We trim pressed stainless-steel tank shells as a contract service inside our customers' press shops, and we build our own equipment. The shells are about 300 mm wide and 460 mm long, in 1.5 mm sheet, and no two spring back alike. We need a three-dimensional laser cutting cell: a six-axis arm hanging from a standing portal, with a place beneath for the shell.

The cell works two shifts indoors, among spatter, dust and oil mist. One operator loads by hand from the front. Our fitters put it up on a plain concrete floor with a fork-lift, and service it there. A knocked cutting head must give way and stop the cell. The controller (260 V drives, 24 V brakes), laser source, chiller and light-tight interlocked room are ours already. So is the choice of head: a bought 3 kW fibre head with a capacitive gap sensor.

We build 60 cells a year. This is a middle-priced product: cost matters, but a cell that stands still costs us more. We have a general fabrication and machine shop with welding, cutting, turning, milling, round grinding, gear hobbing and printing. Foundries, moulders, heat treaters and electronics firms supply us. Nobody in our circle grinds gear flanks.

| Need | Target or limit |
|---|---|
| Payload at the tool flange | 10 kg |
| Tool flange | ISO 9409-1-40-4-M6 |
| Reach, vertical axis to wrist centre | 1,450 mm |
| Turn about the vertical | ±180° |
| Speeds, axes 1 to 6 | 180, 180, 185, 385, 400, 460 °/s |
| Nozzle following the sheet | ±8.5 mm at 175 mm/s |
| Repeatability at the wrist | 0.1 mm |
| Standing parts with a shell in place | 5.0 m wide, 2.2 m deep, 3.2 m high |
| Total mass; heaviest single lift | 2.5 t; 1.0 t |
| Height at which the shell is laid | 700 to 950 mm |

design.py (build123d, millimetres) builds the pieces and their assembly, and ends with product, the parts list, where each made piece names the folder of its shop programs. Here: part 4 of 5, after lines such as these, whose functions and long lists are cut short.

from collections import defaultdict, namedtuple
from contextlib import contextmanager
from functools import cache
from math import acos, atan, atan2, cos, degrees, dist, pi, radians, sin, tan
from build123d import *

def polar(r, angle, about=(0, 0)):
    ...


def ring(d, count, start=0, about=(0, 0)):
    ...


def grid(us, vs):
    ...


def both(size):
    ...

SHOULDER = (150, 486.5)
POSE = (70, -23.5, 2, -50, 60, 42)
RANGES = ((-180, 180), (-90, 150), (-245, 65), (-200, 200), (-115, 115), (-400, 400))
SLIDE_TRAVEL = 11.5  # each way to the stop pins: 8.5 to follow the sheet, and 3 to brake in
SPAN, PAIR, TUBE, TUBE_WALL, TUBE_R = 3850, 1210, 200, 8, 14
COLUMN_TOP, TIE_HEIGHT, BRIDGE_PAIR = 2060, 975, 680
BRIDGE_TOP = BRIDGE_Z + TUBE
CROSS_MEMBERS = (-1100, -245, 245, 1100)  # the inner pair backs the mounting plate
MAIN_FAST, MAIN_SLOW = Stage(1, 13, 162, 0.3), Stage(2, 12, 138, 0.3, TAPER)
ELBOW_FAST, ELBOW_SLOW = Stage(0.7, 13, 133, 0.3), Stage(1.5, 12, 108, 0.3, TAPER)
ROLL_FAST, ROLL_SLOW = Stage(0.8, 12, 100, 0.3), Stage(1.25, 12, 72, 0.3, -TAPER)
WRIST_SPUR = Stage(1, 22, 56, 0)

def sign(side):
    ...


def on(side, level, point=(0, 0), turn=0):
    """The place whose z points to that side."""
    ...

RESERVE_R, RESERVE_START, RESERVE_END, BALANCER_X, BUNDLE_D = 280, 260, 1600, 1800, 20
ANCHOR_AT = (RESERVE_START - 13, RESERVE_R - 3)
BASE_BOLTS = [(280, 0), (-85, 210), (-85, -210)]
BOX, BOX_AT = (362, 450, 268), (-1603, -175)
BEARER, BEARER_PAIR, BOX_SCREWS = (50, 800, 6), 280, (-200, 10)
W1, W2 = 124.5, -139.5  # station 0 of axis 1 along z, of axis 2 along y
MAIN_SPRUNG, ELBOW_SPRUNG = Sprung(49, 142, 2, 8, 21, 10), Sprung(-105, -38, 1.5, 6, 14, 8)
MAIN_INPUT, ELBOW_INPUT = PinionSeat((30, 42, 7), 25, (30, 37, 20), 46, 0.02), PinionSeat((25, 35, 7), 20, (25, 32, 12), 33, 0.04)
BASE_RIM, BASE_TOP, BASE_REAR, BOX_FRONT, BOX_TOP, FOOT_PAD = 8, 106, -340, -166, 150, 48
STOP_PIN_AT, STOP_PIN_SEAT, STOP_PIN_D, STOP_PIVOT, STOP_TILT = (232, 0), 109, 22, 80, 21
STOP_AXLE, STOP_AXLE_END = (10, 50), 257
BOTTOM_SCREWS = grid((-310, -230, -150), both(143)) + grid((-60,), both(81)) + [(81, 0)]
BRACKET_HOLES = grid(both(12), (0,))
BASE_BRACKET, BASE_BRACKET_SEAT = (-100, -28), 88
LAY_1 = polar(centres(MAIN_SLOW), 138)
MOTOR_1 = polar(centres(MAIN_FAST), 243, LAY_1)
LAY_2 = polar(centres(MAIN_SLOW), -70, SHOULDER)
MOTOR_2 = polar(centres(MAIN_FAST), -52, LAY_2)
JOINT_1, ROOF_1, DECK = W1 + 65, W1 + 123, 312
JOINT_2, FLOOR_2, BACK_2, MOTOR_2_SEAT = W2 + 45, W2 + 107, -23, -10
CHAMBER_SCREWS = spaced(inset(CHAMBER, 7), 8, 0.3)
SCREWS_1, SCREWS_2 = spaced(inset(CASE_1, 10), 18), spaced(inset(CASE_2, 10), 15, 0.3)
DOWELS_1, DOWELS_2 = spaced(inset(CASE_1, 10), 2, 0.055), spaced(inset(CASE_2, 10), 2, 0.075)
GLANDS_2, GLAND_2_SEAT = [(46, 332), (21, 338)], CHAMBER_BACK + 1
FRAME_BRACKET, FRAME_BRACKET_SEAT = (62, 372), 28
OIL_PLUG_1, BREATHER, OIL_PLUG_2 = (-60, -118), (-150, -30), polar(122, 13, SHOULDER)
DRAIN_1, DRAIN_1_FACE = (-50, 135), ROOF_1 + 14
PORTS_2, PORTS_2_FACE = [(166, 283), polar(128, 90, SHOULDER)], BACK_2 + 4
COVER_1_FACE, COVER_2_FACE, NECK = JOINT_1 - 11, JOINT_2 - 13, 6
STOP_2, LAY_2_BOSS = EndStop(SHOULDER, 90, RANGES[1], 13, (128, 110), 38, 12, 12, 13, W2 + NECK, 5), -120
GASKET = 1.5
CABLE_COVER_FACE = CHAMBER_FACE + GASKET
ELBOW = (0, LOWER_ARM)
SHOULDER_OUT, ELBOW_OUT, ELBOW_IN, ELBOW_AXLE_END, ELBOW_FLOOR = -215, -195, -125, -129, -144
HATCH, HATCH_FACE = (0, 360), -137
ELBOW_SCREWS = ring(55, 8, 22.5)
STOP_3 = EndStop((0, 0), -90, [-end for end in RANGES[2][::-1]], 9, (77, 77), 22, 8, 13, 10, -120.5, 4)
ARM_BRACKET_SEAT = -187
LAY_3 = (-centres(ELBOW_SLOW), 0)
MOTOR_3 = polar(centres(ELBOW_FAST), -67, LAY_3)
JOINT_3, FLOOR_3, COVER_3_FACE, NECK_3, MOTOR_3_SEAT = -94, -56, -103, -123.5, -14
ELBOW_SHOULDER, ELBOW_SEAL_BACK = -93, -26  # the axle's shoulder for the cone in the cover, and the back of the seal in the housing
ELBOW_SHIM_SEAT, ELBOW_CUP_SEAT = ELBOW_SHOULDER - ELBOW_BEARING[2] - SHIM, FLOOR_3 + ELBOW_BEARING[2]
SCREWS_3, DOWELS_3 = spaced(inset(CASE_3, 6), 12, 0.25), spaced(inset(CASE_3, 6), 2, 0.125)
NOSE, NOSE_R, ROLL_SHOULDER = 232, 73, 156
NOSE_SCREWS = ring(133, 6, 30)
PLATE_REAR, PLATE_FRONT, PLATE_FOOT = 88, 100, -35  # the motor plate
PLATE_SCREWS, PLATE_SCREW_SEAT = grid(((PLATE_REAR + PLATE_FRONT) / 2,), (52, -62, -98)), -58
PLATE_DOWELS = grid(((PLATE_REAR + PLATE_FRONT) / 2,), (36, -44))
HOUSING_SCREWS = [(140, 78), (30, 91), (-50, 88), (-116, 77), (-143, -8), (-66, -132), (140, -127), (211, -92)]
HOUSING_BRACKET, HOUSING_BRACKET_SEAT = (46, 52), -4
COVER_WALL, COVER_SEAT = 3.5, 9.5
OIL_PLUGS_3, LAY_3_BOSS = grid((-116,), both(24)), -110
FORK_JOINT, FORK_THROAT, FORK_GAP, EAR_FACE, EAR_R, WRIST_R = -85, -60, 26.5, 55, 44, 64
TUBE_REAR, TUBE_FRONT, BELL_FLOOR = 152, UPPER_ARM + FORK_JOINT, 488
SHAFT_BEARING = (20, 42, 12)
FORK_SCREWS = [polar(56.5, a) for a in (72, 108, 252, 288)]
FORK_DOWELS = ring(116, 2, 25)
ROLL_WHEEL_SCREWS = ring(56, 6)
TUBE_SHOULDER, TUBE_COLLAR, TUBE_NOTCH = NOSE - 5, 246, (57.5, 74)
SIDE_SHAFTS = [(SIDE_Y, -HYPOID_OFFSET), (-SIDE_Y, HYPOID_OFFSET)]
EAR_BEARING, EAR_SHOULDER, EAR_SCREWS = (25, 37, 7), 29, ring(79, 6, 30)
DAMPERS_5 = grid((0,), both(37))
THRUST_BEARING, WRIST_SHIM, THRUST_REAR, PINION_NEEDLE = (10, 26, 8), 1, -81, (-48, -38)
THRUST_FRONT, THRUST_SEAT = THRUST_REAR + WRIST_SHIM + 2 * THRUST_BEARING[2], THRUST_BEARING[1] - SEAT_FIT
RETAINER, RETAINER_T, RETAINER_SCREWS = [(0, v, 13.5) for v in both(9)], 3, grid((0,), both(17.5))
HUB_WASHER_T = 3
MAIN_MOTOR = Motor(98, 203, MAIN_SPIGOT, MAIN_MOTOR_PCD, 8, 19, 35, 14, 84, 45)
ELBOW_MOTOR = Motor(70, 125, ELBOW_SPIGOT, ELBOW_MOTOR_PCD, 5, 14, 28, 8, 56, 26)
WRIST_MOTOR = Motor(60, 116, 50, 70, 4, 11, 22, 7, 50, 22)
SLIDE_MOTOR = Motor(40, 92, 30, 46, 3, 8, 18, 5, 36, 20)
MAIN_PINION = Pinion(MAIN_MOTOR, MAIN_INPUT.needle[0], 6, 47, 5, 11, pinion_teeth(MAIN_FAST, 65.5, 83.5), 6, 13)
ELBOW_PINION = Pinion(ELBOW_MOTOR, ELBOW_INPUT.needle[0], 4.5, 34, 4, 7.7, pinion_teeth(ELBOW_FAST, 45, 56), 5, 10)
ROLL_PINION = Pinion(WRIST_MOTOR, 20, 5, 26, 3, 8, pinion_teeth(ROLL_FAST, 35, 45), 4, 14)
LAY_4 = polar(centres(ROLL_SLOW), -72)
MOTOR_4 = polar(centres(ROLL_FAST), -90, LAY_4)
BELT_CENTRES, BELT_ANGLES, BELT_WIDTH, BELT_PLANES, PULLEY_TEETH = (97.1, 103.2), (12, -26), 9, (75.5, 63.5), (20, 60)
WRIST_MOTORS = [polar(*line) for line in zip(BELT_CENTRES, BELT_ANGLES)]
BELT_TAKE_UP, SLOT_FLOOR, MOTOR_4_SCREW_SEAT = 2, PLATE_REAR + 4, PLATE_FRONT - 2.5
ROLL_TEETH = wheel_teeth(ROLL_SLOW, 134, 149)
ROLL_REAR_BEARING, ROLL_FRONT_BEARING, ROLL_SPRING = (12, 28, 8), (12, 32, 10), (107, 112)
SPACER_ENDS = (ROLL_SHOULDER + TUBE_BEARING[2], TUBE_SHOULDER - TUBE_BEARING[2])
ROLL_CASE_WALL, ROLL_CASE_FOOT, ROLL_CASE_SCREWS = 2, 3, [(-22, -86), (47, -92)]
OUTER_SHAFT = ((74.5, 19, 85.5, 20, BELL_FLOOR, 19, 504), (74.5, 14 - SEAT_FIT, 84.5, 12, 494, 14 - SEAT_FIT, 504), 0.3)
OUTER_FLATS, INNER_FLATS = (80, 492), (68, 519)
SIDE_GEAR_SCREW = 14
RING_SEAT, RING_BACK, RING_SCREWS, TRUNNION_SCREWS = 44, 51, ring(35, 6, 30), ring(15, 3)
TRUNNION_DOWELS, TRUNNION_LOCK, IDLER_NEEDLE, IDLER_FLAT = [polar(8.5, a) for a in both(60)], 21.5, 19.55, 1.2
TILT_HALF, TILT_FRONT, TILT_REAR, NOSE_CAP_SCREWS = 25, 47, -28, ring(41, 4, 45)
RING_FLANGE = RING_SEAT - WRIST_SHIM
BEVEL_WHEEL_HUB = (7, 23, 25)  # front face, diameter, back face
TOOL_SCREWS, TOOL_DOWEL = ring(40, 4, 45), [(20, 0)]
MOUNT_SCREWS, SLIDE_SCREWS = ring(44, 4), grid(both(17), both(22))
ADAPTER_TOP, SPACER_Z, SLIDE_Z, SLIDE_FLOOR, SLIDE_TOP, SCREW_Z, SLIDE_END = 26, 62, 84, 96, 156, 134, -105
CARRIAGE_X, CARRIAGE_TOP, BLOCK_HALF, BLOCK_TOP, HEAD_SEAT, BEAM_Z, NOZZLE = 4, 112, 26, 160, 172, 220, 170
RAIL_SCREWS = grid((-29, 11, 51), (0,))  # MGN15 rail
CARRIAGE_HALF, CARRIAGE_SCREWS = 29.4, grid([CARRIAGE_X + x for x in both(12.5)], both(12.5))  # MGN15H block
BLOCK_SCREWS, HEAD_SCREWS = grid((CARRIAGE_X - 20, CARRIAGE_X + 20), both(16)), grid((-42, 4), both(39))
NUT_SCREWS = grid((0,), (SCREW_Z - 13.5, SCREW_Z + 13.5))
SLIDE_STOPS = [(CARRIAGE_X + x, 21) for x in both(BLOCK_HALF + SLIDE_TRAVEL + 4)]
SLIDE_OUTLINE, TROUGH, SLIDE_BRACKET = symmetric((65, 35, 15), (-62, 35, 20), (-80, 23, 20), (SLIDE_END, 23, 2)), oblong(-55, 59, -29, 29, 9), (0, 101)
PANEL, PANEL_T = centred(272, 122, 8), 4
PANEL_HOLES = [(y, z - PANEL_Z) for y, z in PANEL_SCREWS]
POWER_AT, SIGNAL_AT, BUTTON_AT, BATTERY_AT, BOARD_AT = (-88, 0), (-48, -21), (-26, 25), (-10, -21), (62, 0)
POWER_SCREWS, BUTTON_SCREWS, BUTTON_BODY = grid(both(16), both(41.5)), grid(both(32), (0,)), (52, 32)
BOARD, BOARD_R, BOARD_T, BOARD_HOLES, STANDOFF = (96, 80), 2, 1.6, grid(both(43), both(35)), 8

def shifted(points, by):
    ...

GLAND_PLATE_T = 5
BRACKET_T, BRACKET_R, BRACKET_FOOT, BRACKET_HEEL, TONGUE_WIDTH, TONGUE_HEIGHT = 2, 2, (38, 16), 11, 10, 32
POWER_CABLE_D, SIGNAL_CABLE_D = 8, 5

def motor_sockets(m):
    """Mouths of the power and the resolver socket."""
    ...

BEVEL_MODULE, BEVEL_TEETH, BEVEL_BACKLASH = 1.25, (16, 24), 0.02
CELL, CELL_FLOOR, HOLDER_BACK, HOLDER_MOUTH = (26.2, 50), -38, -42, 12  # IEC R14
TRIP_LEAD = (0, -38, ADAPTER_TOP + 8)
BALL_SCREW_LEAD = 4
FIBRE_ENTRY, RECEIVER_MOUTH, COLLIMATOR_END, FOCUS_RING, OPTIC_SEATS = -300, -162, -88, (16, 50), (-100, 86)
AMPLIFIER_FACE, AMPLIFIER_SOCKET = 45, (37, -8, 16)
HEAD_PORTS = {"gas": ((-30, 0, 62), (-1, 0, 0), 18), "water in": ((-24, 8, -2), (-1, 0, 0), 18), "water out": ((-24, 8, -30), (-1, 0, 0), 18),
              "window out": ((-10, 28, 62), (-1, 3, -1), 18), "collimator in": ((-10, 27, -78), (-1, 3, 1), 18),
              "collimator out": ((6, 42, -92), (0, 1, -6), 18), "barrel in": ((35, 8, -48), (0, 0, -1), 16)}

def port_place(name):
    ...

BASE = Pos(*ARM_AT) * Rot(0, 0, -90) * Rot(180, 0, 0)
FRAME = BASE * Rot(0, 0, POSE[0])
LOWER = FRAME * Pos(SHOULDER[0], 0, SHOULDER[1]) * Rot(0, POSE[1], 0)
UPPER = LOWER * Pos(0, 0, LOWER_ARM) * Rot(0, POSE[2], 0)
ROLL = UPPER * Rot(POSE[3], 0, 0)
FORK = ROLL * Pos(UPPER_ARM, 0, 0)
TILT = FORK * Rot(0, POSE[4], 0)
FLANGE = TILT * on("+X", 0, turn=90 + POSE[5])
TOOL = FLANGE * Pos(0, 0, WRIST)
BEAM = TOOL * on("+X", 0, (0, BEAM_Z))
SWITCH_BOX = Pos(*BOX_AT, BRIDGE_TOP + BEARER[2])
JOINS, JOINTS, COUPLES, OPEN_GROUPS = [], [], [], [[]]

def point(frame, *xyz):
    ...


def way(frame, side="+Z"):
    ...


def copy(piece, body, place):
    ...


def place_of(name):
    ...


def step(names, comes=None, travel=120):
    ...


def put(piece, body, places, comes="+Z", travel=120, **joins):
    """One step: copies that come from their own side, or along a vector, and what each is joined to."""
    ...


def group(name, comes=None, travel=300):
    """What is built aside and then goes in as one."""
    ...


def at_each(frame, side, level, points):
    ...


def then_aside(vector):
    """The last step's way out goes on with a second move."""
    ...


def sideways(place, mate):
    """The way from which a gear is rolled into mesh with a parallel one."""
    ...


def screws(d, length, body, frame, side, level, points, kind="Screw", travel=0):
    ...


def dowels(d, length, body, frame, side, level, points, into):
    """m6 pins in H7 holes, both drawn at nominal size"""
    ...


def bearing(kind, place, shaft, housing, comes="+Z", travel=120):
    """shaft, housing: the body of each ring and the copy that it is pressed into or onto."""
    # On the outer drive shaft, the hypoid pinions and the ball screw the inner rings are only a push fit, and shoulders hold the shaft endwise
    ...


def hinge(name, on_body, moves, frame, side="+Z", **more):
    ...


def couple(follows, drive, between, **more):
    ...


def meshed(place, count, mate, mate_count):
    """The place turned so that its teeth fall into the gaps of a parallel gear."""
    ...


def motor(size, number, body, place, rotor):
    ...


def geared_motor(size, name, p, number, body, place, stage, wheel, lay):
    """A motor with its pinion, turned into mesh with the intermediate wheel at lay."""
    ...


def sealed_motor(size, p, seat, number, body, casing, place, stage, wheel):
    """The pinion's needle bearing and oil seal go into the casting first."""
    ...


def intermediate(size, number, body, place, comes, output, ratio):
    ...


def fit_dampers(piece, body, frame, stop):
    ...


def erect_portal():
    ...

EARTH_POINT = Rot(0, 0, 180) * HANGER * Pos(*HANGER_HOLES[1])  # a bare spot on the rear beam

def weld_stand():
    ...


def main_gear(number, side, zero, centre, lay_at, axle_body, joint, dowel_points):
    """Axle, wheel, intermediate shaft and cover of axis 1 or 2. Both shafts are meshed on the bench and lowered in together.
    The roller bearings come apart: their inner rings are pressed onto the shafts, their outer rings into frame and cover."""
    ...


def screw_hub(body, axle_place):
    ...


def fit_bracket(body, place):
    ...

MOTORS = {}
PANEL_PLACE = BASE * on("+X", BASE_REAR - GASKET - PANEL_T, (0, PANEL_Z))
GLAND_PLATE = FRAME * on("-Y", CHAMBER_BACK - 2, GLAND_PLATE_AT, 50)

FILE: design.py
def build_frame_and_base():
    put("Frame", "frame", FRAME)
    axle_1 = main_gear(1, "+Z", W1, (0, 0), LAY_1, "portal", JOINT_1, DOWELS_1)
    screws(8, 25, "frame", FRAME, "-Z", COVER_1_FACE + 1, SCREWS_1)
    main_gear(2, "+Y", W2, SHOULDER, LAY_2, "lower arm", JOINT_2, DOWELS_2)
    screws(8, 25, "frame", FRAME, "-Y", COVER_2_FACE + 5, SCREWS_2)
    put("Oil plug", "frame", FRAME * on("-Z", COVER_1_FACE + 1, OIL_PLUG_1))
    put("Oil plug", "frame", FRAME * on("-Y", COVER_2_FACE + 1, OIL_PLUG_2))
    put("Oil plug", "frame", FRAME * on("+Z", DRAIN_1_FACE - 1, DRAIN_1), travel=30)
    put("Oil plug", "frame", at_each(FRAME, "+Y", PORTS_2_FACE - 1, PORTS_2))
    put("Breather", "frame", FRAME * on("-Z", COVER_1_FACE + 1, BREATHER))
    fit_dampers("Shoulder damper", "frame", FRAME, STOP_2)
    for number, place in ((1, on("-Z", DECK, MOTOR_1)), (2, on("-Y", MOTOR_2_SEAT, MOTOR_2, 180))):
        sealed_motor("Main", MAIN_PINION, MAIN_INPUT, number, "frame", "Frame-1", FRAME * place, MAIN_FAST, f"Intermediate wheel-{number}")
    put("Gland plate", "frame", GLAND_PLATE, travel=20)
    then_aside(200 * v for v in way(FRAME, "-X"))
    screws(5, 12, "frame", GLAND_PLATE, "+Z", GLAND_PLATE_T, ring(52, 2, 90))
    for kind, first, second in zip(("Power gland", "Signal gland"), ring(32, 2), GLANDS_2):
        put(kind, "frame", GLAND_PLATE * on("+Z", GLAND_PLATE_T, first), travel=60)
        put(kind, "frame", FRAME * on("-Y", GLAND_2_SEAT, second, 15), travel=60)
    fit_bracket("frame", FRAME * on("+Y", FRAME_BRACKET_SEAT, FRAME_BRACKET, -45))
    with group("base", way(BASE, "-Z")):
        base = put("Base", "portal", BASE)
        put("Guide tube", "portal", axle_1, "-Z", 340, press=base)
        put("Stop pin", "stop pin", BASE * Pos(*STOP_PIN_AT))
        dowels(*STOP_AXLE, "portal", BASE, "+X", STOP_AXLE_END - STOP_AXLE[1], [(0, STOP_PIVOT)], base)
    hinge("stop pin", "portal", "stop pin", BASE * Pos(*STOP_PIN_AT, STOP_PIVOT), "+X", range=list(both(STOP_TILT)))
    screw_hub("portal", axle_1)
    fit_bracket("portal", BASE * on("-Z", BASE_BRACKET_SEAT, BASE_BRACKET, 180))
    put("Panel gasket", "portal", PANEL_PLACE * Pos(0, 0, PANEL_T), "-Z")
    with group("connector plate", way(PANEL_PLACE, "-Z"), 100):
        put("Connector plate", "portal", PANEL_PLACE)
        step([copy(piece, "portal", PANEL_PLACE * on("-Z", 0, POWER_AT)) for piece in ("Power socket", "Power plug")], way(PANEL_PLACE, "-Z"))
        screws(4, 8, "portal", PANEL_PLACE, "-Z", -4, shifted(POWER_SCREWS, POWER_AT))
        for piece, nut, at in (("Signal socket", "Panel nut M20", SIGNAL_AT), ("Battery holder", "Panel nut M32", BATTERY_AT)):
            put(piece, "portal", PANEL_PLACE * on("-Z", 0, at))
            put(nut, "portal", PANEL_PLACE * on("+Z", PANEL_T, at))
        put("Brake release button", "portal", PANEL_PLACE * on("-Z", 0, BUTTON_AT))
        screws(4, 8, "portal", PANEL_PLACE, "-Z", -3, shifted(BUTTON_SCREWS, BUTTON_AT))
        put("Standoff", "portal", at_each(PANEL_PLACE, "+Z", PANEL_T, shifted(BOARD_HOLES, BOARD_AT)))
        put("Measurement board", "portal", PANEL_PLACE * on("+Z", PANEL_T + STANDOFF, BOARD_AT))
        screws(3, 6, "portal", PANEL_PLACE, "+Z", PANEL_T + STANDOFF + BOARD_T, shifted(BOARD_HOLES, BOARD_AT))
    screws(5, 12, "portal", PANEL_PLACE, "-Z", 0, PANEL_HOLES, "Button screw")
    put("Battery", "portal", place_of("Battery holder-1") * Pos(0, 0, CELL_FLOOR), travel=60)
    put("Battery cap", "portal", place_of("Battery holder-1"), travel=30)


def build_elbow_gear():
    axle_place = UPPER * on("+Y", 0, turn=-POSE[2])
    lay = meshed(UPPER * on("+Y", 0, LAY_3), ELBOW_SLOW.pinion, axle_place, ELBOW_SLOW.wheel)
    housing, cover, axle = ("upper arm", "Upper arm housing-1"), "Gear cover 3-1", "Elbow axle-1"
    inner, outer = axle_place * Pos(0, 0, FLOOR_3), axle_place * on("-Z", ELBOW_SHOULDER)
    put("Elbow seal", "upper arm", axle_place * on("-Z", ELBOW_SEAL_BACK), press=housing[1])
    put("Bearing 32914 outer", "upper arm", inner, "-Z", press=housing[1])
    put("Bearing NU202 outer", "upper arm", lay * Pos(0, 0, FLOOR_3), "-Z", press=housing[1])
    with group("gear set 3", way(axle_place, "-Z")):
        put("Elbow axle", "lower arm", axle_place)
        for place in (inner, outer):
            put("Bearing 32914 inner", "lower arm", place, press=axle)
        wheel = intermediate("Elbow", 3, "upper arm", lay, sideways(lay, axle_place), axle, ELBOW_SLOW.wheel / ELBOW_SLOW.pinion)
    dowels(5, 16, "upper arm", UPPER, "-Y", JOINT_3 + 7.5, DOWELS_3, housing[1])
    with group("gear cover 3", way(UPPER, "-Y")):
        put("Gear cover 3", "upper arm", UPPER)
        put("Elbow seal", "upper arm", axle_place * Pos(0, 0, NECK_3 + 1.5), press=cover)
        put("Elbow shim", "upper arm", axle_place * Pos(0, 0, ELBOW_SHIM_SEAT))
        put("Bearing 32914 outer", "upper arm", outer, "-Z", press=cover)
        put("Bearing NU202 outer", "upper arm", lay * Pos(0, 0, ELBOW_SPRUNG.start), press=cover)
    screws(5, 20, "upper arm", UPPER, "-Y", COVER_3_FACE + 2, SCREWS_3)
    put("Small oil plug", "upper arm", at_each(UPPER, "-Y", LAY_3_BOSS + 1, OIL_PLUGS_3))
    fit_dampers("Elbow damper", "upper arm", UPPER, STOP_3)
    sealed_motor("Elbow", ELBOW_PINION, ELBOW_INPUT, 3, *housing, UPPER * on("-Y", MOTOR_3_SEAT, MOTOR_3, 90), ELBOW_FAST, wheel)


ARM_LINE, TUBE_LINE = UPPER * on("+X", 0), ROLL * on("+X", 0)
DRIVE_SHAFTS = ARM_LINE * Rot(0, 0, 50)


def build_motor_plate():
    lay = meshed(ARM_LINE * Pos(*LAY_4), ROLL_SLOW.pinion, TUBE_LINE, ROLL_SLOW.wheel)
    carrier = put("Motor plate", "upper arm", ARM_LINE)
    put("Roll sleeve", "upper arm", lay, press=carrier)
    MOTORS[4] = geared_motor("Wrist", "Roll pinion", ROLL_PINION, 4, "upper arm", ARM_LINE * on("+Z", PLATE_REAR, MOTOR_4), ROLL_FAST, "Roll wheel-1", lay)
    put("Roll spring", "upper arm", lay * Pos(0, 0, ROLL_SPRING[0]))
    for kind, level, comes in (("6001", 89, "-Z"), ("6201", ROLL_SPRING[1], "+Z")):
        bearing(kind, lay * Pos(0, 0, level), ("shaft 4", "Roll shaft-1"), ("upper arm", None), comes)
    intermediate("Roll", 4, "upper arm", lay, way(lay), "Tube wheel-1", -ROLL_SLOW.wheel / ROLL_SLOW.pinion)
    put("Roll gear case", "upper arm", ARM_LINE)
    screws(4, 12, "upper arm", ARM_LINE, "+Z", PLATE_FRONT + ROLL_CASE_FOOT, ROLL_CASE_SCREWS, "Button screw")
    for number, at, turn in zip((5, 6), WRIST_MOTORS, (180, 90)):
        place = ARM_LINE * on("-Z", PLATE_FRONT, at, turn)
        with group(f"motor {number}", way(place, "-Z"), 100):
            MOTORS[number] = motor("Wrist", number, "upper arm", place, place)
            put("Motor pulley", f"rotor {number}", place)
            screws(4, 5, f"rotor {number}", place, "+X", WRIST_MOTOR.shaft / 2 + 4, [(0, 9)], "Set screw")
        put("Washer M4", "upper arm", at_each(ARM_LINE, "-Z", SLOT_FLOOR, ring(WRIST_MOTOR.circle, 4, 45, at)), travel=20)
        screws(4, 16, "upper arm", ARM_LINE, "-Z", SLOT_FLOOR - 0.8, ring(WRIST_MOTOR.circle, 4, 45, at))


def build_tube():
    tube, outer = ("tube", put("Arm tube", "tube", TUBE_LINE)), ("shaft 5", "Outer drive shaft-1")
    dowels(5, 16, "tube", TUBE_LINE, "+Z", TUBE_FRONT - 7.5, FORK_DOWELS, "Arm tube-1")
    with group("front ring", way(TUBE_LINE, "-Z")):
        front = put("Front ring", "upper arm", ARM_LINE)
        put("Tube seal", "upper arm", ARM_LINE * on("-Z", NOSE + 10), press=front)
    put("Elbow shim", "upper arm", ARM_LINE * Pos(0, 0, TUBE_SHOULDER), "-Z")
    bearing("71914", ARM_LINE * Pos(0, 0, SPACER_ENDS[1]), tube, ("upper arm", "Upper arm housing-1"), "-Z")
    put("Tube spacer", "tube", TUBE_LINE, "-Z")
    put("Tube outer spacer", "upper arm", ARM_LINE, "-Z")
    bearing("71914", ARM_LINE * Pos(0, 0, ROLL_SHOULDER), tube, ("upper arm", "Upper arm housing-1"), "-Z")
    for level, comes in ((TUBE_REAR, "-Z"), (BELL_FLOOR - SHAFT_BEARING[2], "+Z")):
        bearing("6004", TUBE_LINE * Pos(0, 0, level), outer, tube, comes)
    put("Tube wheel", "tube", TUBE_LINE, "-Z")
    screws(5, 20, "tube", TUBE_LINE, "-Z", ROLL_TEETH.start + 6, ROLL_WHEEL_SCREWS)
    with group("drive shafts", way(TUBE_LINE), 500):
        put("Outer drive shaft", "shaft 5", DRIVE_SHAFTS)
        put("Needle bearing", "shaft 5", DRIVE_SHAFTS * Pos(0, 0, OUTER_SHAFT[1][0]), "-Z", press=outer[1])
        put("Needle bearing", "shaft 5", DRIVE_SHAFTS * Pos(0, 0, OUTER_SHAFT[1][4]), press=outer[1])
        put("Outer shaft gear", "shaft 5", DRIVE_SHAFTS)
        screws(4, 5, "shaft 5", DRIVE_SHAFTS, "+X", 13.8, [(0, OUTER_FLATS[1])], "Set screw")
        put("Inner drive shaft", "shaft 6", DRIVE_SHAFTS, travel=480)
        put("Thrust washer", "shaft 6", DRIVE_SHAFTS * Pos(0, 0, OUTER_SHAFT[0][-1]))
        put("Inner shaft gear", "shaft 6", DRIVE_SHAFTS)
        screws(4, 5, "shaft 6", DRIVE_SHAFTS, "+X", 9.3, [(0, INNER_FLATS[1])], "Set screw")
    put("Shaft spacer", "shaft 5", DRIVE_SHAFTS, "-Z")
    for number in (5, 6):
        hinge(f"drive shaft {number}", "tube", f"shaft {number}", DRIVE_SHAFTS)


HYPOID_RATIOS = (60, 30)

def build_wrist():
    fork = ("tube", "Wrist fork-1")
    with group("fork", way(FORK, "+X")):
        put("Wrist fork", "tube", FORK)
        put("Wrist damper", "tube", at_each(FORK, "+X", FORK_THROAT, DAMPERS_5), press=fork[1])
        for number, at, gear_place, driver in zip((5, 6), SIDE_SHAFTS, (on("+Z", -105), on("-Z", FORK_JOINT)), ("Outer shaft gear-1", "Inner shaft gear-1")):
            body = f"side shaft {number}"
            gear_at = meshed(FORK * on("+X", 0, at) * gear_place, WRIST_SPUR.pinion, DRIVE_SHAFTS, WRIST_SPUR.wheel)
            line = gear_at * gear_place.inverse()
            put("Pinion needle bearing", "tube", line * Pos(0, 0, PINION_NEEDLE[0]), "-Z", press=fork[1])
            put("Pinion shims", "tube", line * Pos(0, 0, THRUST_FRONT), "-Z")
            with group(body, way(line, "-Z"), 100):
                pinion = (body, put(f"Hypoid pinion {number}", body, line))
                for k in (1, 2):
                    bearing("7000", line * Pos(0, 0, THRUST_FRONT - k * THRUST_BEARING[2]), pinion, fork, "-Z")
                put("Side spacer", body, line * Pos(0, 0, FORK_JOINT), "-Z")
            put("Pinion shims", "tube", line * Pos(0, 0, THRUST_REAR), "-Z")
            retainer = FORK * on("-X", THRUST_REAR, at)
            put("Bearing retainer", "tube", retainer)
            screws(3, 10, "tube", retainer, "+Z", RETAINER_T, RETAINER_SCREWS)
            gear = put("Side gear", body, gear_at, way(line, "-Z"))
            put("Wide washer M5", body, line * on("-Z", -105))
            screws(5, 10, body, line, "-Z", -106.2, [(0, 0)], "Button screw")
            screws(4, 5, body, gear_at, "+X", 9.3, [(0, SIDE_GEAR_SCREW)], "Set screw")
            hinge(body, "tube", body, line)
            couple(f"drive shaft {number}", body, [driver, gear], ratio=-WRIST_SPUR.pinion / WRIST_SPUR.wheel)
    screws(5, 25, "tube", FORK, "+X", FORK_THROAT - 8, FORK_SCREWS)
    left, right, nose = TILT * on("+Y", 0), TILT * on("-Y", 0), TILT * on("+X", 0)
    with group("tilt body", way(nose), 150):
        body, flange = ("tilt body", put("Tilt body", "tilt body", left)), ("flange", "Tool flange-1")
        bearing("71804", nose * Pos(0, 0, 26), flange, body)
        put("Flange spacer", "flange", nose * Pos(0, 0, 33))
        put("Flange outer spacer", "tilt body", nose * Pos(0, 0, 33))
        bearing("71804", nose * Pos(0, 0, 40), flange, body)
        with group("nose cap", way(nose)):
            cap = put("Nose cap", "tilt body", nose)
            put("Flange seal", "tilt body", nose * on("-Z", TILT_FRONT + 6), press=cap)
        screws(3, 12, "tilt body", nose, "+Z", TILT_FRONT + 5.5, NOSE_CAP_SCREWS)
        with group("tool flange", way(FLANGE), 120):
            dowels(6, 12, "flange", TOOL, "+Z", -7, TOOL_DOWEL, put("Tool flange", "flange", FLANGE))
        put("Bevel shim", "flange", FLANGE * Pos(0, 0, BEVEL_WHEEL_HUB[2]), "-Z")
        put("Bevel wheel", "flange", FLANGE, "-Z", press=flange[1])
        put("Wide washer M5", "flange", FLANGE * on("-Z", 7))
        screws(5, 10, "flange", FLANGE, "-Z", 5.8, [(0, 0)], "Button screw")
        put("Tilt body cap", "tilt body", nose * on("-Z", TILT_REAR), press=body[1])
    with group("trunnion", way(left), 120):  # both trunnions slide into the warmed fork with their bearings on, so no press load passes through the balls
        trunnion = ("tilt body", put("Trunnion", "tilt body", left))
        dowels(4, 10, "tilt body", left, "-Z", TILT_HALF + 3, TRUNNION_DOWELS, trunnion[1])
        put("Trunnion shim", "tilt body", left * Pos(0, 0, EAR_SHOULDER + EAR_BEARING[2]), "-Z")
        bearing("71805", left * Pos(0, 0, EAR_SHOULDER), trunnion, fork, "-Z")
    screws(5, 30, "tilt body", left, "+Z", 47, TRUNNION_SCREWS)
    put("Ring shim", "tilt body", left * Pos(0, 0, RING_FLANGE))
    put("Hypoid ring 5", "tilt body", left)
    screws(4, 12, "tilt body", left, "+Z", RING_BACK, RING_SCREWS, "Button screw")
    # The idler's teeth fall into the gaps of the flange's bevel wheel.
    idler_place = right * Rot(0, 0, ((90 - POSE[5]) * BEVEL_TEETH[1] + 180) / BEVEL_TEETH[0])
    with group("idler", way(right), 100):
        idler = ("idler", put("Idler shaft", "idler", idler_place))
        bearing("6800", right * Pos(0, 0, 32.5), idler, ("tilt body", None), "-Z")
        with group("hollow trunnion", way(right, "-Z"), 100):
            sleeve = ("tilt body", put("Hollow trunnion", "tilt body", right, press=body[1]))
            put("Needle bearing", "tilt body", right * Pos(0, 0, IDLER_NEEDLE), "-Z", press=sleeve[1])
            bearing("71805", right * Pos(0, 0, EAR_SHOULDER), sleeve, fork, "-Z")
        put("Idler thrust washer", "tilt body", right * on("-Z", IDLER_NEEDLE))
        put("Bevel pinion", "idler", idler_place, "-Z", press="Idler shaft-1")
        put("Wide washer M3", "idler", idler_place * on("-Z", 10.5))
        screws(3, 8, "idler", idler_place, "-Z", 9.7, [(0, 0)], "Button screw")
    for side in ("+Y", "-Y"):
        screws(3, 10, "tilt body", right, side, sign(side) * 20, [(0, TRUNNION_LOCK)], "Set screw", 24)
        then_aside(120 * v for v in way(FORK, side[0] + "Z"))
    put("Ring shim", "idler", idler_place * Pos(0, 0, RING_FLANGE))
    put("Hypoid ring 6", "idler", idler_place)
    screws(4, 12, "idler", idler_place, "+Z", RING_BACK, RING_SCREWS, "Button screw")
    for side in ("+Y", "-Y"):
        put("Ear cover", "tube", FORK * on(side, 0))
        screws(4, 10, "tube", FORK * on(side, 0), "+Z", EAR_FACE + 4, EAR_SCREWS, "Button screw")
    hinge("idler", "tilt body", "idler", right)
    couple("idler", "axis 6", ["Bevel pinion-1", "Bevel wheel-1"], ratio=-BEVEL_TEETH[1] / BEVEL_TEETH[0])
    for number, drive, ratio in zip((5, 6), ("axis 5", "idler"), HYPOID_RATIOS):
        couple(f"side shaft {number}", drive, [f"Hypoid pinion {number}-1", f"Hypoid ring {number}-1"], ratio=ratio, unit=True)


def build_upper_arm():
    put("Upper arm housing", "upper arm", UPPER)
    build_elbow_gear()
    fit_bracket("upper arm", UPPER * on("+Y", HOUSING_BRACKET_SEAT, HOUSING_BRACKET, -45))
    dowels(5, 16, "upper arm", UPPER, "+Y", PLATE_FOOT - 7.5, PLATE_DOWELS, "Upper arm housing-1")
    with group("motor plate", way(UPPER, "+Y")):
        build_motor_plate()
    screws(6, 35, "upper arm", UPPER, "-Y", PLATE_SCREW_SEAT, PLATE_SCREWS)
    with group("tube", way(ARM_LINE)):  # it slides into the warmed barrel, so no press load passes through the balls
        build_tube()
    for at in NOSE_SCREWS:
        screws(5, 16, "upper arm", ARM_LINE, "+Z", NOSE + 8, [at])
    for number, piece, level, flat_at in ((5, "Outer pulley", OUTER_FLATS[0], 8.8), (6, "Inner pulley", INNER_FLATS[0], 4.3)):
        for name, z in [("Thrust washer", OUTER_SHAFT[0][0] - 1)] * (number == 6) + [(piece, level)]:
            put(name, f"shaft {number}", DRIVE_SHAFTS * Pos(0, 0, z), "-Z", z - 54)
            then_aside(200 * v for v in way(UPPER, "+Y"))
        screws(4, 5, f"shaft {number}", DRIVE_SHAFTS, "+X", flat_at + 5, [(0, level)], "Set screw")
    for number, piece, level, angle in zip((5, 6), ("Outer pulley-1", "Inner pulley-1"), BELT_PLANES, BELT_ANGLES):
        belt = copy(f"Timing belt {number}", "upper arm", ARM_LINE * on("+Z", level, turn=angle))
        OPEN_GROUPS[-1].append({"put": [belt], "in_place": "wound"})  # it is slid on endless, and tightened by shifting the motor in its slots
        couple(f"motor {number}", f"drive shaft {number}", [f"Motor pulley-{number - 4}", piece], belt=belt)
    build_wrist()


def build_arm():
    build_frame_and_base()
    put("Lower arm", "lower arm", LOWER, "-Y")
    screw_hub("lower arm", place_of("Axle-2"))
    fit_bracket("lower arm", LOWER * on("+Y", ARM_BRACKET_SEAT, HATCH, -90))
    with group("upper arm", way(UPPER, "+Y")):
        build_upper_arm()
    put("Elbow washer", "lower arm", place_of("Elbow axle-1") * on("-Z", ELBOW_FLOOR))
    screws(8, 30, "lower arm", place_of("Elbow axle-1"), "-Z", ELBOW_FLOOR - HUB_WASHER_T, ELBOW_SCREWS)
    # The harness is drawn in here; then the arm is closed.
    put("Shoulder cap", "lower arm", LOWER * on("-Y", SHOULDER_OUT), press="Lower arm-1")
    put("Elbow cap", "lower arm", LOWER * on("-Y", ELBOW_OUT, ELBOW), press="Lower arm-1")
    put("Hatch cap", "lower arm", LOWER * on("+Y", HATCH_FACE, HATCH), press="Lower arm-1")
    put("Housing gasket", "upper arm", UPPER * on("-Y", GASKET), "-Z", 200)
    put("Nose seal", "upper arm", ARM_LINE, "+X", 200, glue="Upper arm housing-1")
    put("Housing cover", "upper arm", UPPER, "+Y", 200)
    put("Washer M6", "upper arm", at_each(UPPER, "+Y", COVER_SEAT, HOUSING_SCREWS), travel=140)
    screws(6, 20, "upper arm", UPPER, "+Y", COVER_SEAT + 1.6, HOUSING_SCREWS, travel=160)
    put("Frame gasket", "frame", FRAME * on("-Y", CABLE_COVER_FACE), "-Z")
    put("Cable cover", "frame", FRAME, "+Y")
    screws(6, 20, "frame", FRAME, "+Y", CABLE_COVER_FACE + 8, CHAMBER_SCREWS)
    put("Base gasket", "portal", BASE * Pos(0, 0, BASE_RIM - GASKET), "-Z")
    put("Bottom cover", "portal", BASE * Pos(0, 0, BASE_RIM - GASKET - 2), "-Z")
    screws(5, 12, "portal", BASE, "-Z", BASE_RIM - GASKET - 2, BOTTOM_SCREWS, "Button screw")


def fit_tool():
    put("Tool adapter", "flange", TOOL)
    screws(6, 25, "flange", TOOL, "+Z", ADAPTER_TOP - 8, TOOL_SCREWS)
    step([copy(piece, "flange", TOOL) for piece in ("Breakaway mount", "Breakaway plate")], way(TOOL))
    screws(5, 16, "flange", TOOL, "+Z", ADAPTER_TOP + 7, MOUNT_SCREWS)
    put("Tool spacer", "flange", TOOL)
    with group("slide body", way(TOOL)):
        body = ("flange", put("Slide body", "flange", TOOL))
        dowels(8, 36, "flange", TOOL, "+Z", SLIDE_Z + 0.5, SLIDE_STOPS, body[1])
        fit_bracket("flange", TOOL * on("-X", SLIDE_END, SLIDE_BRACKET))
    screws(5, 45, "flange", TOOL, "+Z", SLIDE_FLOOR, SLIDE_SCREWS)
    step([copy("Guide rail", "flange", TOOL), copy("Carriage", "head", TOOL)], way(TOOL))
    screws(3, 12, "flange", TOOL, "+Z", SLIDE_FLOOR + 5.5, RAIL_SCREWS[::2])
    screws(3, 12, "flange", TOOL, "+Z", SLIDE_FLOOR + 5.5, RAIL_SCREWS[1:2])
    OPEN_GROUPS[-1][-1]["aside"] = {"Carriage-1": [26 * v for v in way(TOOL, "-X")]}
    line = TOOL * on("+X", 0, (0, SCREW_Z))
    with group("nut block", way(TOOL), 100):
        put("Nut block", "head", TOOL)
        put("Ball nut", "head", line, "-Z")
        screws(3, 12, "head", TOOL, "-X", CARRIAGE_X - BLOCK_HALF - 5, NUT_SCREWS)
    screws(3, 40, "head", TOOL, "+Z", BLOCK_TOP - 11.5, CARRIAGE_SCREWS)
    motor_place = line * on("+Z", SLIDE_END, turn=180)
    with group("slide drive", way(line, "-Z"), 200):
        screw = ("rotor 7", put("Ball screw", "rotor 7", line))
        for level in (-67, -74):
            bearing("608", line * Pos(0, 0, level), screw, body, "-Z")
        put("Lock nut M8", "rotor 7", line * on("-Z", -74))
        put("Coupling", "rotor 7", line, "-Z", clamp=[screw[1], "Slide motor rotor-1"])
        put("Slide sleeve", "flange", line, "-Z")
        MOTORS[7] = motor("Slide", 7, "flange", motor_place, motor_place)
    screws(3, 12, "flange", motor_place, "-Z", -SLIDE_MOTOR.flange, ring(SLIDE_MOTOR.circle, 4, 45), travel=120)
    put("Slide wiper", "flange", TOOL * Pos(0, 0, SLIDE_TOP), glue=body[1])
    put("Head plate", "head", TOOL)
    screws(5, 16, "head", TOOL, "+Z", HEAD_SEAT - 6, BLOCK_SCREWS)
    step([copy(piece, "head", BEAM) for piece in ("Head body", "Fibre receiver", "Focus ring", "Gap sensor", "Nozzle")]
         + [copy(piece, "head", BEAM * Pos(0, 0, z)) for piece, z in (("Cover glass", -100), ("Lens", -40), ("Lens", 20), ("Cover glass", 84))], way(TOOL))
    for side in ("+Y", "-Y"):
        screws(4, 20, "head", TOOL, "-Z", BLOCK_TOP, [(x, y) for x, y in HEAD_SCREWS if y * sign(side) > 0], travel=25)
        then_aside(120 * v for v in way(TOOL, side))
    put("Fibre connector", "head", BEAM, "-Z")
    OPEN_GROUPS[-1][-1]["turn"] = {"at": point(BEAM, 0, 0, 0), "axis": way(BEAM), "angle": 90}
    JOINTS.append({"name": "height slide", "type": "slide", "on": "flange", "moves": "head", "at": point(line, 0, 0, 0), "axis": way(line), "range": list(both(SLIDE_TRAVEL))})
    couple("motor 7", "height slide", ["Ball screw-1", "Ball nut-1"], ratio=-360 / BALL_SCREW_LEAD, unit=True)


LINKS = ("portal", "frame", "lower arm", "upper arm", "tube", "tilt body", "flange")
for k, (link, side) in enumerate(((FRAME, "+Z"), (LOWER, "+Y"), (UPPER, "+Y"), (FORK, "+X"), (TILT, "+Y"), (TOOL, "+Z"))):
    hinge(f"axis {k + 1}", LINKS[k], LINKS[k + 1], link, side, range=[end - POSE[k] for end in RANGES[k]])
erect_portal()
with group("arm", [0, 0, -1], 200):
    build_arm()
put("Washer M16", "portal", at_each(BASE, "+Z", FOOT_PAD, BASE_BOLTS), travel=70)
for bolt in BASE_BOLTS:
    screws(16, 80, "portal", BASE, "+Z", FOOT_PAD + 3, [bolt], "Bolt", 85)
    then_aside(Vector(point(BASE, *bolt, 0)) - BASE.position)
put("Signal plug", "portal", place_of("Signal socket-1"))
fit_tool()
fit_bracket("portal", Pos(*ANCHOR_AT, BRIDGE_TOP))
weld_stand()


# ---------------------------------------------------------------- wiring
# The controller and the laser source stand apart; their lines end on the bridge.
# Motors 1 to 6: three phases each from the controller's drives, 260 V, with 6, 6, 3.5, 1.2, 1.2 and 1.2 A, through the power socket.
# Brakes: 24 V, 2.6 A in all, from the controller's brake contactor. Each has its own release button, which switches it alone to the 24 V rail while it is held.
# Resolvers: excited and read by the measurement board, which takes 24 V, 0.3 A and its RS-422 link from the signal socket, and 3.6 V from the battery.
# Height slide: motor (1 A), brake, resolver and gap sensor go to the height controller in the switch box, which takes 230 V.
# Its I/O cable takes follow, pierce and retract from the robot's controller, and gives back in position, tip touch and fault.
# The breakaway mount's two opening contacts go on through that cable into both channels of the stop circuit.
# The beam is not enclosed: the cell needs a light-tight room with door interlocks
# The stop buttons are on the controller and its pendant. The stop circuit drops the drives' and the brakes' contactors, the laser's interlock and the switch box's supply.

PHASES, RESOLVER_CORES = (("U", "brown"), ("V", "black"), ("W", "grey")), ("white", "brown", "green", "yellow", "grey", "pink")
MOTOR_AMPS, BRAKE_AMPS = {1: 6, 2: 6, 3: 3.5, 4: 1.2, 5: 1.2, 6: 1.2, 7: 1}, {1: 0.7, 2: 0.7, 3: 0.45, 4: 0.25, 5: 0.25, 6: 0.25, 7: 0.2}
LINK_NETS = ("+24V", "GND", "RXP", "RXN", "TXP", "TXN")
TRIP_NETS = ("STOP A OUT", "STOP A BACK", "STOP B OUT", "STOP B BACK")
IO_NETS = TRIP_NETS + ("IO 24V", "IO 0V", "FOLLOW", "PIERCE", "RETRACT", "IN POSITION", "TIP TOUCH", "FAULT")
MOTOR_PLUG, RESOLVER_PLUG = "Micro-Fit 2x3", "JST PHD 2x3"  # neither goes into the other's mate


def heading(frame, side):
    return way(frame, side) if isinstance(side, str) else way(frame * Plane((0, 0, 0), z_dir=side).location)


def terminal(piece, by, frame, at, out, row=None, **more):
    return {**({"on": piece} if piece else {}), "by": by, "at": point(frame, *at), "out": heading(frame, out), **({"row": heading(frame, row)} if row else {}), **more}


def hold(frame, at, along, **more):
    return {"at": point(frame, *at), "along": heading(frame, along), **more}


def tied(number, d, wing, along, behind=False):
    """A tie round a bundle and one wing of a harness bracket."""
    bracket = f"Harness bracket-{number}"
    return hold(place_of(bracket), (wing, BRACKET_HEEL + BRACKET_R + (BRACKET_T + d / 2 if behind else -d / 2), TONGUE_HEIGHT - TONGUE_WIDTH / 2), along, tie=bracket)


def led(frame, *points):
    return [point(frame, *p) for p in points]


def power_cores(n):
    return [(f"{phase}{n}", colour, MOTOR_AMPS[n]) for phase, colour in PHASES] + [("PE", "green-yellow", 0), (f"BRAKE{n}", "red", BRAKE_AMPS[n]), ("0V", "blue", BRAKE_AMPS[n])]


def resolver_cores(n):
    return [(net, colour, 0.02) for net, colour in zip((f"EXC{(n - 1) % 3 + 1}", "RET", f"SIN{n}", "VREF", f"COS{n}", "VREF"), RESOLVER_CORES)]


def signal_cores(nets):
    return [(net, colour, 0.1) for net, colour in zip(nets, RESOLVER_CORES + ("blue", "red", "black", "violet", "grey-pink", "red-blue"))]


def cable(kind, d, start, end, cores=()):
    return {"kind": kind, "d": d, "from": start, "to": end, **({"cores": [[net, str(k + 1), str(k + 1), colour, amps] for k, (net, colour, amps) in enumerate(cores)]} if cores else {})}


def motor_end(n, m, which, by):
    stator = MOTORS[n][0]
    return terminal(stator.replace("stator", "resolver") if m is MAIN_MOTOR else stator, by, place_of(stator), motor_sockets(m)[which], "+X", "+Z")


# The plugs of motors 1 and 2 lie in the frame: place on a ledge or wall, the way toward the arm's harness, the way across
INLINE = {"p1": ((24, 7.5, 431), (1, 0, 1), (-1, 0, 1)), "s1": ((18, 7.5, 393), (3, 0, 2), (-2, 0, 3)), "p2": ((75, 55, 321), (1, 2, 0), (2, -1, 0)), "s2": ((42, 60, 321), (1, 3, 0), (3, -1, 0))}


def inline_end(name, sense, **more):
    at, toward, across = INLINE[name]
    plug, rating = (MOTOR_PLUG, {"amps": 8.5}) if name[0] == "p" else ("DF11 2x3", {})
    return terminal("Frame-1", plug, FRAME, at, tuple(sense * v for v in toward), across, keyed="by a number sleeve; the only like plug is that of the other, like motor", **rating, **more)


def earth_ring(number, out):
    """A ring terminal under a screw of a harness bracket."""
    return terminal(f"Screw M6x8-{2 * number - 1}", "ring M6", place_of(f"Harness bracket-{number}"), (*BRACKET_HOLES[0], BRACKET_T), out, "+Z")


def arm_harness():
    pins = {str(k + 1): point(PANEL_PLACE, *p, 12) for k, p in enumerate(shifted(grid([5 * u - 12.5 for u in range(6)], [6.5 * v for v in range(-3, 4)]), POWER_AT))}
    ends = {"socket": terminal("Power socket-1", "ferrule", PANEL_PLACE, (*POWER_AT, 12), "+Z", pins=pins),
            "buttons": terminal("Brake release button-1", "Micro-Fit 2x4", PANEL_PLACE, (*BUTTON_AT, 24), "+Z", "+X"),
            "base earth": earth_ring(2, "-Y"), "arm earth": earth_ring(3, "-X"),
            **{f"board{n}": {"board": "Measurement board-1", "ref": f"J{n}", "keyed": "by a number sleeve and the length of its branch"} for n in range(1, 7)},
            **{name: inline_end(name, 1) for name in INLINE},
            **{f"{kind}{n}": {**motor_end(n, ELBOW_MOTOR if n == 3 else WRIST_MOTOR, k, by), "keyed": "by the length of its branch"}
               for n in range(3, 7) for k, (kind, by) in enumerate((("p", MOTOR_PLUG), ("s", RESOLVER_PLUG)))}}
    holds = {"fan": hold(BASE, (-240, 45, 90), (2, -1, -0.5)), "yoke": hold(BASE, (-170, -3, 62), "+X"), "base": tied(2, 18.5, -13, (-1, 0, 0), behind=True), "frame": tied(1, 17.5, 13, (1, 0, 0.35)),
             "arm": tied(3, 13.5, 13, (1, 0, 0)), "housing": tied(4, 13.5, 13, (1, 0, 0.5)), "motors": hold(UPPER, (-1, MOTOR_4[0] + 34.5, -82), "+X", by="tape", on="Wrist motor brake-1")}
    # The slack behind the connector plate lets it come off far enough for a hand to reach the plugs.
    runs = [{"via": ["socket", 280, *led(BASE, (-280, -112, 75), (-230, -110, 45), (-235, -30, 35)), "yoke"], "cover": "ties"},
            {"via": ["buttons", 230, *led(BASE, (-270, -45, 115), (-225, -70, 110), (-225, -25, 80)), "yoke"], "cover": "ties"},
            *([f"board{n}", 92 if n % 3 else 102, "fan"] for n in range(1, 7)), ["fan", 190, *led(BASE, (-205, 30, 45), (-225, -5, 30)), "yoke"], ["yoke", 84, "base"],
            ["yoke", 130, "base earth"], ["arm", 95, "arm earth"],
            {"via": ["base", 436, *led(BASE, (-25, 0, 75), (0, 0, 130), (0, 0, 220), (0, 0, 300)),
                     "frame", 750, *led(FRAME, (110, 72, 425), (148, 40, 480), (150, -30, 486)), *led(LOWER, (0, -130, -10), (0, -185, 30), (-3, -192, 70), (0, -178, 200)),
                     "arm", 566, *led(LOWER, (0, -168, 560), (0, -170, 660), (0, -125, 702), (0, -40, 698)), "housing"], "cover": "sleeve"},
            *(["frame", length, *led(FRAME, *points), name] for name, length, points in (
                ("p1", 160, [(92, 58, 415), (66, 28, 455)]), ("s1", 155, [(94, 56, 410), (72, 28, 436), (45, 10, 416)]), ("p2", 160, [(105, 72, 385), (105, 95, 350)]), ("s2", 175, [(100, 76, 386), (75, 100, 345)]))),
            {"via": ["housing", 300, *led(UPPER, (58, 65, 68), (15, 92, 30), (-28, 82, -32), (-28, 56, -76)), "motors"], "cover": "ties"},
            *({"via": [start, length, *led(UPPER, *points), kind + str(n)], **({"cover": "sleeve"} if kind == "p" else {})} for kind in "ps" for n, start, length, points in (
                (3, "housing", 265, [(62, 60, 78), (10, 75, 70), (-55, 35, 50)]), (4, "motors", 122, [(21, 74, -80), (46, 96, -86)]),
                (5, "housing", 142, [(94, 30, 76), (122, 18, 52)]), (6, "motors", 168, [(30, 54, -98), (58, 72, -116), (105, 87, -112)])))]
    wires = [["BRAKE SUPPLY", "socket.37", "buttons.7", "AWG20 flex orange", 2.6], ["+24V BRAKE", "socket.38", "buttons.8", "AWG20 flex violet", 2.6],
             ["PE", "socket.39", "base earth.1", "AWG16 flex green-yellow"], ["PE", "socket.40", "arm earth.1", "AWG18 flex green-yellow"]]
    for n in range(1, 7):
        for k, (net, colour, amps) in enumerate(power_cores(n)):
            size = 24 if k > 3 else {1: 18, 2: 18, 3: 20}.get(n, 22)
            wires.append([net, f"buttons.{n}" if net == f"BRAKE{n}" else f"socket.{6 * n - 5 + k}", f"p{n}.{k + 1}", f"AWG{size} flex {colour}", amps])
    return {"name": "Arm", "after": "Screw M8x30-1", "ends": ends, "holds": holds, "runs": runs, "wires": wires,
            "cables": [cable("6x0.08 screened robot cable", 4, f"board{n}", f"s{n}", resolver_cores(n)) for n in range(1, 7)]}


def motor_lead(name, gland, outside, points, inside, tie=None):
    """The lead that motor 1 or 2 comes with. tie: the length and the way to a tie on the wall of gear case 1, and its place."""
    n, power = int(name[1]), name[0] == "p"
    return {"name": f"Motor {n} {'power' if power else 'resolver'} lead", "after": "Screw M8x30-1",
            "ends": {"motor": motor_end(n, MAIN_MOTOR, not power, "lead"), "plug": inline_end(name, -1, mates=f"Arm.{name}", fitted_in_place=True)},
            "holds": {"gland": hold(place_of(gland), (0, 0, 12), "-Z", by=gland), **({"tie": hold(FRAME, tie[2], (-2, -3, 2), by="tape", on="Frame-1")} if tie else {})},
            "runs": [["motor", *([tie[0], *led(FRAME, *tie[1]), "tie"] if tie else []), outside, *led(FRAME, *points), "gland", inside, "plug"]],
            "cables": [cable("6x0.75 grey robot cable", POWER_CABLE_D, "motor", "plug", power_cores(n)) if power else cable("6x0.14 grey screened cable", SIGNAL_CABLE_D, "motor", "plug", resolver_cores(n))]}


def panel_wires(name, end, ref, length, points, nets):
    return {"name": name, "after": "Screw M3x6-1", "ends": {"panel": end, "board": {"board": "Measurement board-1", "ref": ref}}, "runs": [{"via": ["panel", length, *led(PANEL_PLACE, *points), "board"], "cover": "twisted"}],
            "wires": [[net, f"panel.{k + 1}", f"board.{k + 1}", f"AWG24 {colour}", 0.3] for k, (net, colour) in enumerate(zip(nets, ("red", "black") + RESOLVER_CORES[2:]))]}


WORLD = Location()


def floor_cable(kind, by, at, stands, d, length, cores):
    x, y, z = point(PANEL_PLACE, *at, -stands)
    rear, top = (BRIDGE_PAIR + TUBE) / 2, BRIDGE_TOP + d / 2
    return {"name": f"{kind} cable", "after": "Signal plug-1",
            "ends": {"plug": terminal(f"{kind} socket-1", by, PANEL_PLACE, (*at, -stands), "-Z", drawn=f"{kind} plug-1"), "controller": terminal(None, "open", WORLD, (x, rear - 160, top), "+Y")},
            "holds": {"beam": hold(WORLD, (x, rear - 50, top), "-Y", by="tape", on="Bridge beam-2")},
            "runs": [["plug", length, [x, y + 110, z + 60], [x, y + 120, top - 80], "beam", 110, "controller"]], "cables": [cable(cores, d, "plug", "controller")]}


def earth_lead():
    x, y, _ = point(EARTH_POINT, 0, 0, 0)
    top = BRIDGE_TOP + 3
    return {"name": "Earth lead", "ends": {"stud": terminal("Screw M6x10-1", "ring M6", EARTH_POINT, (0, 0, 0), "+Y", "+Z"), "controller": terminal(None, "open", WORLD, (x, y - 160, top), "+Y")},
            "holds": {"beam": hold(WORLD, (x, y - 70, top), "-Y", by="tape", on="Bridge beam-2")},
            "runs": [["stud", 185, [x, y + 10, top + 10], "beam", 90, "controller"]], "wires": [["PE", "stud.1", "controller.1", "6 mm2 green-yellow"]]}


def box_outlet(y):
    return terminal("Switch box-1", "lead", SWITCH_BOX, (BOX[0] / 2, y - BOX_AT[1], 10), "+X")


def box_supply():
    """It sags between the cross members."""
    y, top = -150, BRIDGE_TOP + 4
    return {"name": "Switch box supply", "ends": {"box": box_outlet(y), "mains": terminal(None, "open", WORLD, (CROSS_MEMBERS[3] + 90, y, top + BEARER[2]), "-X")},
            "holds": {f"tape{k + 1}": hold(WORLD, (x, y, top), "+X", by="tape", on=f"Cross member-{k + 1}") for k, x in enumerate(CROSS_MEMBERS)},
            "runs": [["box", 325, "tape1", 1220, [-970, y, 2500], [-750, y, 2340], [-570, y, 2215], [-400, y, 2270], [-370, y, 2480], "tape2", 492, "tape3", 1110, [370, y, 2480], [420, y, 2320], [560, y, 2270], [760, y, 2380], [970, y, 2500], "tape4", 90, "mains"]],
            "cables": [cable("3x1.5 white cable", 8, "box", "mains", [("L", "brown", 2), ("N", "blue", 2), ("PE", "green-yellow", 0)])]}


def box_signals():
    y, top = -262, BRIDGE_TOP + 4
    ties = (-1300, -800, -450)
    return {"name": "Switch box I/O", "ends": {"box": box_outlet(y), "controller": terminal(None, "open", WORLD, (ties[-1] + 90, y, top + BEARER[2]), "-X")},
            "holds": {f"tape{k + 1}": hold(WORLD, (x, y, top), "+X", by="tape", on="Bridge beam-1") for k, x in enumerate(ties)},
            "runs": [["box", 125, "tape1", 502, "tape2", 352, "tape3", 90, "controller"]],
            "cables": [cable("12x0.25 grey screened cable", 8, "box", "controller", signal_cores(IO_NETS))]}


def head_port(name):
    return terminal("Head body-1", "fitting", BEAM * port_place(name), (0, 0, 0), "+Z")


def head_lines():
    """The fibre, the hoses and the height slide's cables are tied into one bundle, from the bracket on the rear beam through the reserve and the hanger's ring to the slide."""
    # The fibre leaves the bundle only behind the slide's bracket, so that the balancer's pull stays off its connector
    y, top = -300, BRIDGE_TOP + 10
    ends = {"drive": box_outlet(y - 12), "feedback": box_outlet(y), "amplifier": box_outlet(y + 12), "trip": box_outlet(y - 24),
            "supply": terminal(None, "open", WORLD, (RESERVE_START - 220, RESERVE_R + 60, top + 17), "+X"),
            "source": terminal(None, "open", WORLD, (RESERVE_START - 220, RESERVE_R + 25, top + 17), "+X"),
            "motor": motor_end(7, SLIDE_MOTOR, 0, "lead"), "resolver": motor_end(7, SLIDE_MOTOR, 1, "lead"), "mount": terminal("Breakaway mount-1", "lead", TOOL, TRIP_LEAD, "-Y"),
            "sensor": terminal("Head body-1", "SMA", BEAM, (-29, -6, -16), "-X"), "head": terminal("Fibre connector-1", "mould", BEAM, (0, 0, FIBRE_ENTRY), "-Z"),
            **{name: head_port(name) for name in ("gas", "water in", "water out")}}
    holds = {"box": hold(WORLD, (-1300, y, top - 4), "+X", by="tape", on="Bridge beam-1"), "beam": hold(WORLD, (-150, y, top - 4), "+X", by="tape", on="Bridge beam-1"),
             "anchor": tied(6, 19.5, 13, (1, 0, 0)), "slide": tied(5, 19.5, -13, (1, 0, 0.1))}
    bight = [polar(RESERVE_R, angle, (RESERVE_END - RESERVE_R, 0)) for angle in range(90, -91, -45)]
    reserve = [[u, v, top] for u, v in (*grid((600, 950), (RESERVE_R,)), *bight, *grid((950, 600), (-RESERVE_R,)))]
    drop = [[330, -250, 2510], [190, -280, 2510], [110, -360, 2520], [65, -450, 2515], [15, -500, 2440], [-25, -505, 2330], [-30, -502, 2218], [-35, -525, 2040], [-40, -540, 1865],
            [-30, -540, 1720], [10, -495, 1640], [85, -415, 1600], [135, -355, 1495], [125, -325, 1375], [60, -310, 1275], [-45, -310, 1205], [-155, -305, 1160], [-270, -285, 1135]]
    runs = [*([name, 125, "box"] for name in ("drive", "feedback", "amplifier")), ["trip", 128, "box"],
            {"via": ["box", 1152, "beam", 810, [-20, -250, top], [40, -120, top], [60, 80, top], [120, 220, top + 5], "anchor"], "cover": "ties"},
            ["supply", 228, "anchor"], ["source", 220, "anchor"],
            {"via": ["anchor", 5170, *reserve, *drop, "slide"], "cover": "ties"},
            ["slide", 570, *led(TOOL, (-165, -100, 100), (-250, -165, 112), (-342, -145, 150), (-385, -72, 192), (-358, -14, 217)), "head"],
            *(["slide", length, *led(TOOL, *points), name] for name, length, points in (
                ("motor", 175, [(-140, -62, 98), (-150, -92, 118)]), ("resolver", 190, [(-142, -66, 98), (-152, -98, 126)]), ("mount", 300, [(-134, -70, 94), (-105, -112, 75), (-50, -115, 52), (-8, -78, 39)]),
                ("gas", 410, [(-128, -92, 110), (-60, -145, 168), (35, -110, 215)]), ("sensor", 310, [(-132, -80, 106), (-100, -125, 160), (-35, -100, 208)]),
                ("water in", 360, [(-132, -88, 110), (-90, -138, 172), (-20, -104, 222)]), ("water out", 340, [(-134, -86, 110), (-105, -134, 172), (-46, -102, 222)])))]
    return {"name": "Head lines", "ends": ends, "holds": holds, "runs": runs,
            "cables": [cable("yellow armoured fibre", 9, "source", "head"),
                       cable("6x0.25 robot cable", 5.5, "drive", "motor", power_cores(7)), cable("6x0.08 screened robot cable", 4, "feedback", "resolver", resolver_cores(7)),
                       cable("grey coax", 3, "amplifier", "sensor"), cable("4x0.14 robot cable", 3.8, "trip", "mount", signal_cores(TRIP_NETS)),
                       *(cable("black PA hose 6x4", 6, "supply", name) for name in ("gas", "water in", "water out"))]}


def head_jumpers():
    """The cooling water goes from the cover glass to the collimator and on to the barrel; a short lead joins the amplifier to the gap sensor."""
    ends = {**{name: head_port(name) for name in HEAD_PORTS},
            "amplifier": terminal("Head body-1", "lead", BEAM, AMPLIFIER_SOCKET, "+Z"), "sensor": terminal("Gap sensor-1", "SMA", BEAM, (24, 0, 105), "+X")}
    return [{"name": name, "ends": {start: ends[start], end: ends[end]}, "runs": [[start, length, *led(BEAM, *points), end]], "cables": [cable(kind, d, start, end)]}
            for name, kind, d, start, end, length, points in (
                ("Lower cooling hose", "white PA hose 6x4", 6, "window out", "collimator in", 185, [(-26, 70, 35), (-30, 78, -5), (-25, 68, -52)]),
                ("Upper cooling hose", "white PA hose 6x4", 6, "collimator out", "barrel in", 150, [(16, 50, -140), (38, 34, -136), (42, 14, -102)]),
                ("Gap sensor lead", "white coax", 3, "amplifier", "sensor", 235, [(52, -14, 42), (66, -42, 44), (68, -46, 18), (60, -16, 22), (52, 12, 58), (62, 8, 96)]))]

HARNESSES = [
    arm_harness(),
    motor_lead("p1", "Power gland-1", 265, [(-55, 0, 490), (-40, -55, 478), (-22, -102, 440)], 90), motor_lead("s1", "Signal gland-1", 250, [(-62, -10, 485), (-58, -60, 460), (-45, -102, 415)], 94),
    # The leads of motor 2 lie close over its gear case, so that they pass the base all the way round
    motor_lead("p2", "Power gland-2", 195, [(112, -124, 260), (70, -112, 302)], 104, (335, [(165, 125, 255), (185, 50, 208), (185, -30, 200)], (138, -91, 233))),
    motor_lead("s2", "Signal gland-2", 220, [(105, -127, 252), (50, -114, 304)], 110, (350, [(158, 135, 250), (195, 50, 204), (190, -30, 192)], (137, -90.5, 222))),
    panel_wires("Controller link", terminal("Signal socket-1", "solder", PANEL_PLACE, (*SIGNAL_AT, 14), "+Z", "+X", pitch=2.5), "J7", 175, [(-42, -28, 58), (-10, -36, 78), (25, -34, 58)], LINK_NETS),
    panel_wires("Battery lead", terminal("Battery holder-1", "lead", PANEL_PLACE, (*BATTERY_AT, -HOLDER_BACK), "+Z", "+Y", pitch=2.5), "J8", 85, [(6, -8, 62)], ("BAT", "GND")),
    floor_cable("Power", "heavy-duty", POWER_AT, 88, 16, 525, "black motor power cable"), floor_cable("Signal", "M23", SIGNAL_AT, 72, 9, 485, "black screened data cable"),
    earth_lead(), box_supply(), box_signals(), head_lines(), *head_jumpers()]

# ---------------------------------------------------------------- the pieces

RED, ORANGE, BLACK, GREY = "#f6470a paint", "#ff7d10 paint", "#17171a paint", "#9aa0a2 paint"
S235, GEAR_STEEL, ALLOY_STEEL, A356, AL6061 = "mild steel S235", "case-hardening steel 16MnCr5", "alloy steel 42CrMo4", "aluminium A356", "aluminium 6061-T6"
MADE = [
    (S235, RED, "Foot plate, Column, Tie, End beam, Bridge beam, Cross member, Foot gusset, Small gusset, Cap plate, Mounting plate, Box bearer, Bundle guide, Stand plate, Stand post, Jig lug"),
    (S235, "#3b3230 paint", "Shelf, Shelf front band, Shelf side band, Jig rest"),
    (S235, "#756a65 paint", "Jig rail, Jig cross rail, Jig upright, Jig hoop, Jig stop, Jig rib, Jig stay, Jig tail"),
    ("cast iron", ORANGE, "Base, Frame, Gear cover 1, Gear cover 2"),
    ("ductile iron", ORANGE, "Arm tube"),
    # All but the cable cover are A356-T6: the foundry heat treats them before they are machined
    (A356, ORANGE, "Cable cover, Lower arm, Upper arm housing, Gear cover 3, Wrist fork"),
    ("PA12", ORANGE, "Housing cover"),
    ("PA12", "white plastic", "Roll gear case"),
    ("phosphor bronze", "bronze", "Main thrust pin, Elbow thrust pin"),
    ("felt", "black felt", "Slide wiper"),
    (GEAR_STEEL, "steel", "Output wheel, Intermediate shaft, Intermediate wheel, Main pinion, Elbow axle, Elbow shaft, Elbow wheel, Elbow pinion, "
                          "Tube wheel, Roll shaft, Roll wheel, Roll pinion, Outer shaft gear, Inner shaft gear, Side gear, Idler shaft"),
    (ALLOY_STEEL, "steel", "Axle, Outer drive shaft, Trunnion, Hollow trunnion, Tool flange"),
    ("hardened shaft steel", "steel", "Inner drive shaft"),
    ("steel C45", "steel", "Roll sleeve, Tube spacer, Tube outer spacer, Shaft spacer, Side spacer, Flange spacer, Flange outer spacer, Slide sleeve, Guide sleeve, "
                           "Hub washer, Elbow washer, Main shim, Elbow shim, Trunnion shim, Ring shim, Bevel shim, Bearing retainer"),
    ("steel C45", ORANGE, "Tilt body, Stop pin"),
    (AL6061, ORANGE, "Front ring, Ear cover, Nose cap, Gland plate"),
    (AL6061, "aluminium", "Motor plate, Nut block"),
    (AL6061, BLACK, "Tool adapter, Slide body, Head plate"),
    (AL6061, "brass", "Tool spacer"),
    ("acetal (POM)", "white plastic", "Guide tube"),
    ("steel DC01", "zinc steel", "Harness bracket, Bottom cover"),
    ("steel DC01", ORANGE, "Connector plate"),
    ("rubber NBR", "black rubber", "Base gasket, Panel gasket, Frame gasket, Housing gasket"),
    ("FR4", "green plastic", "Measurement board")]
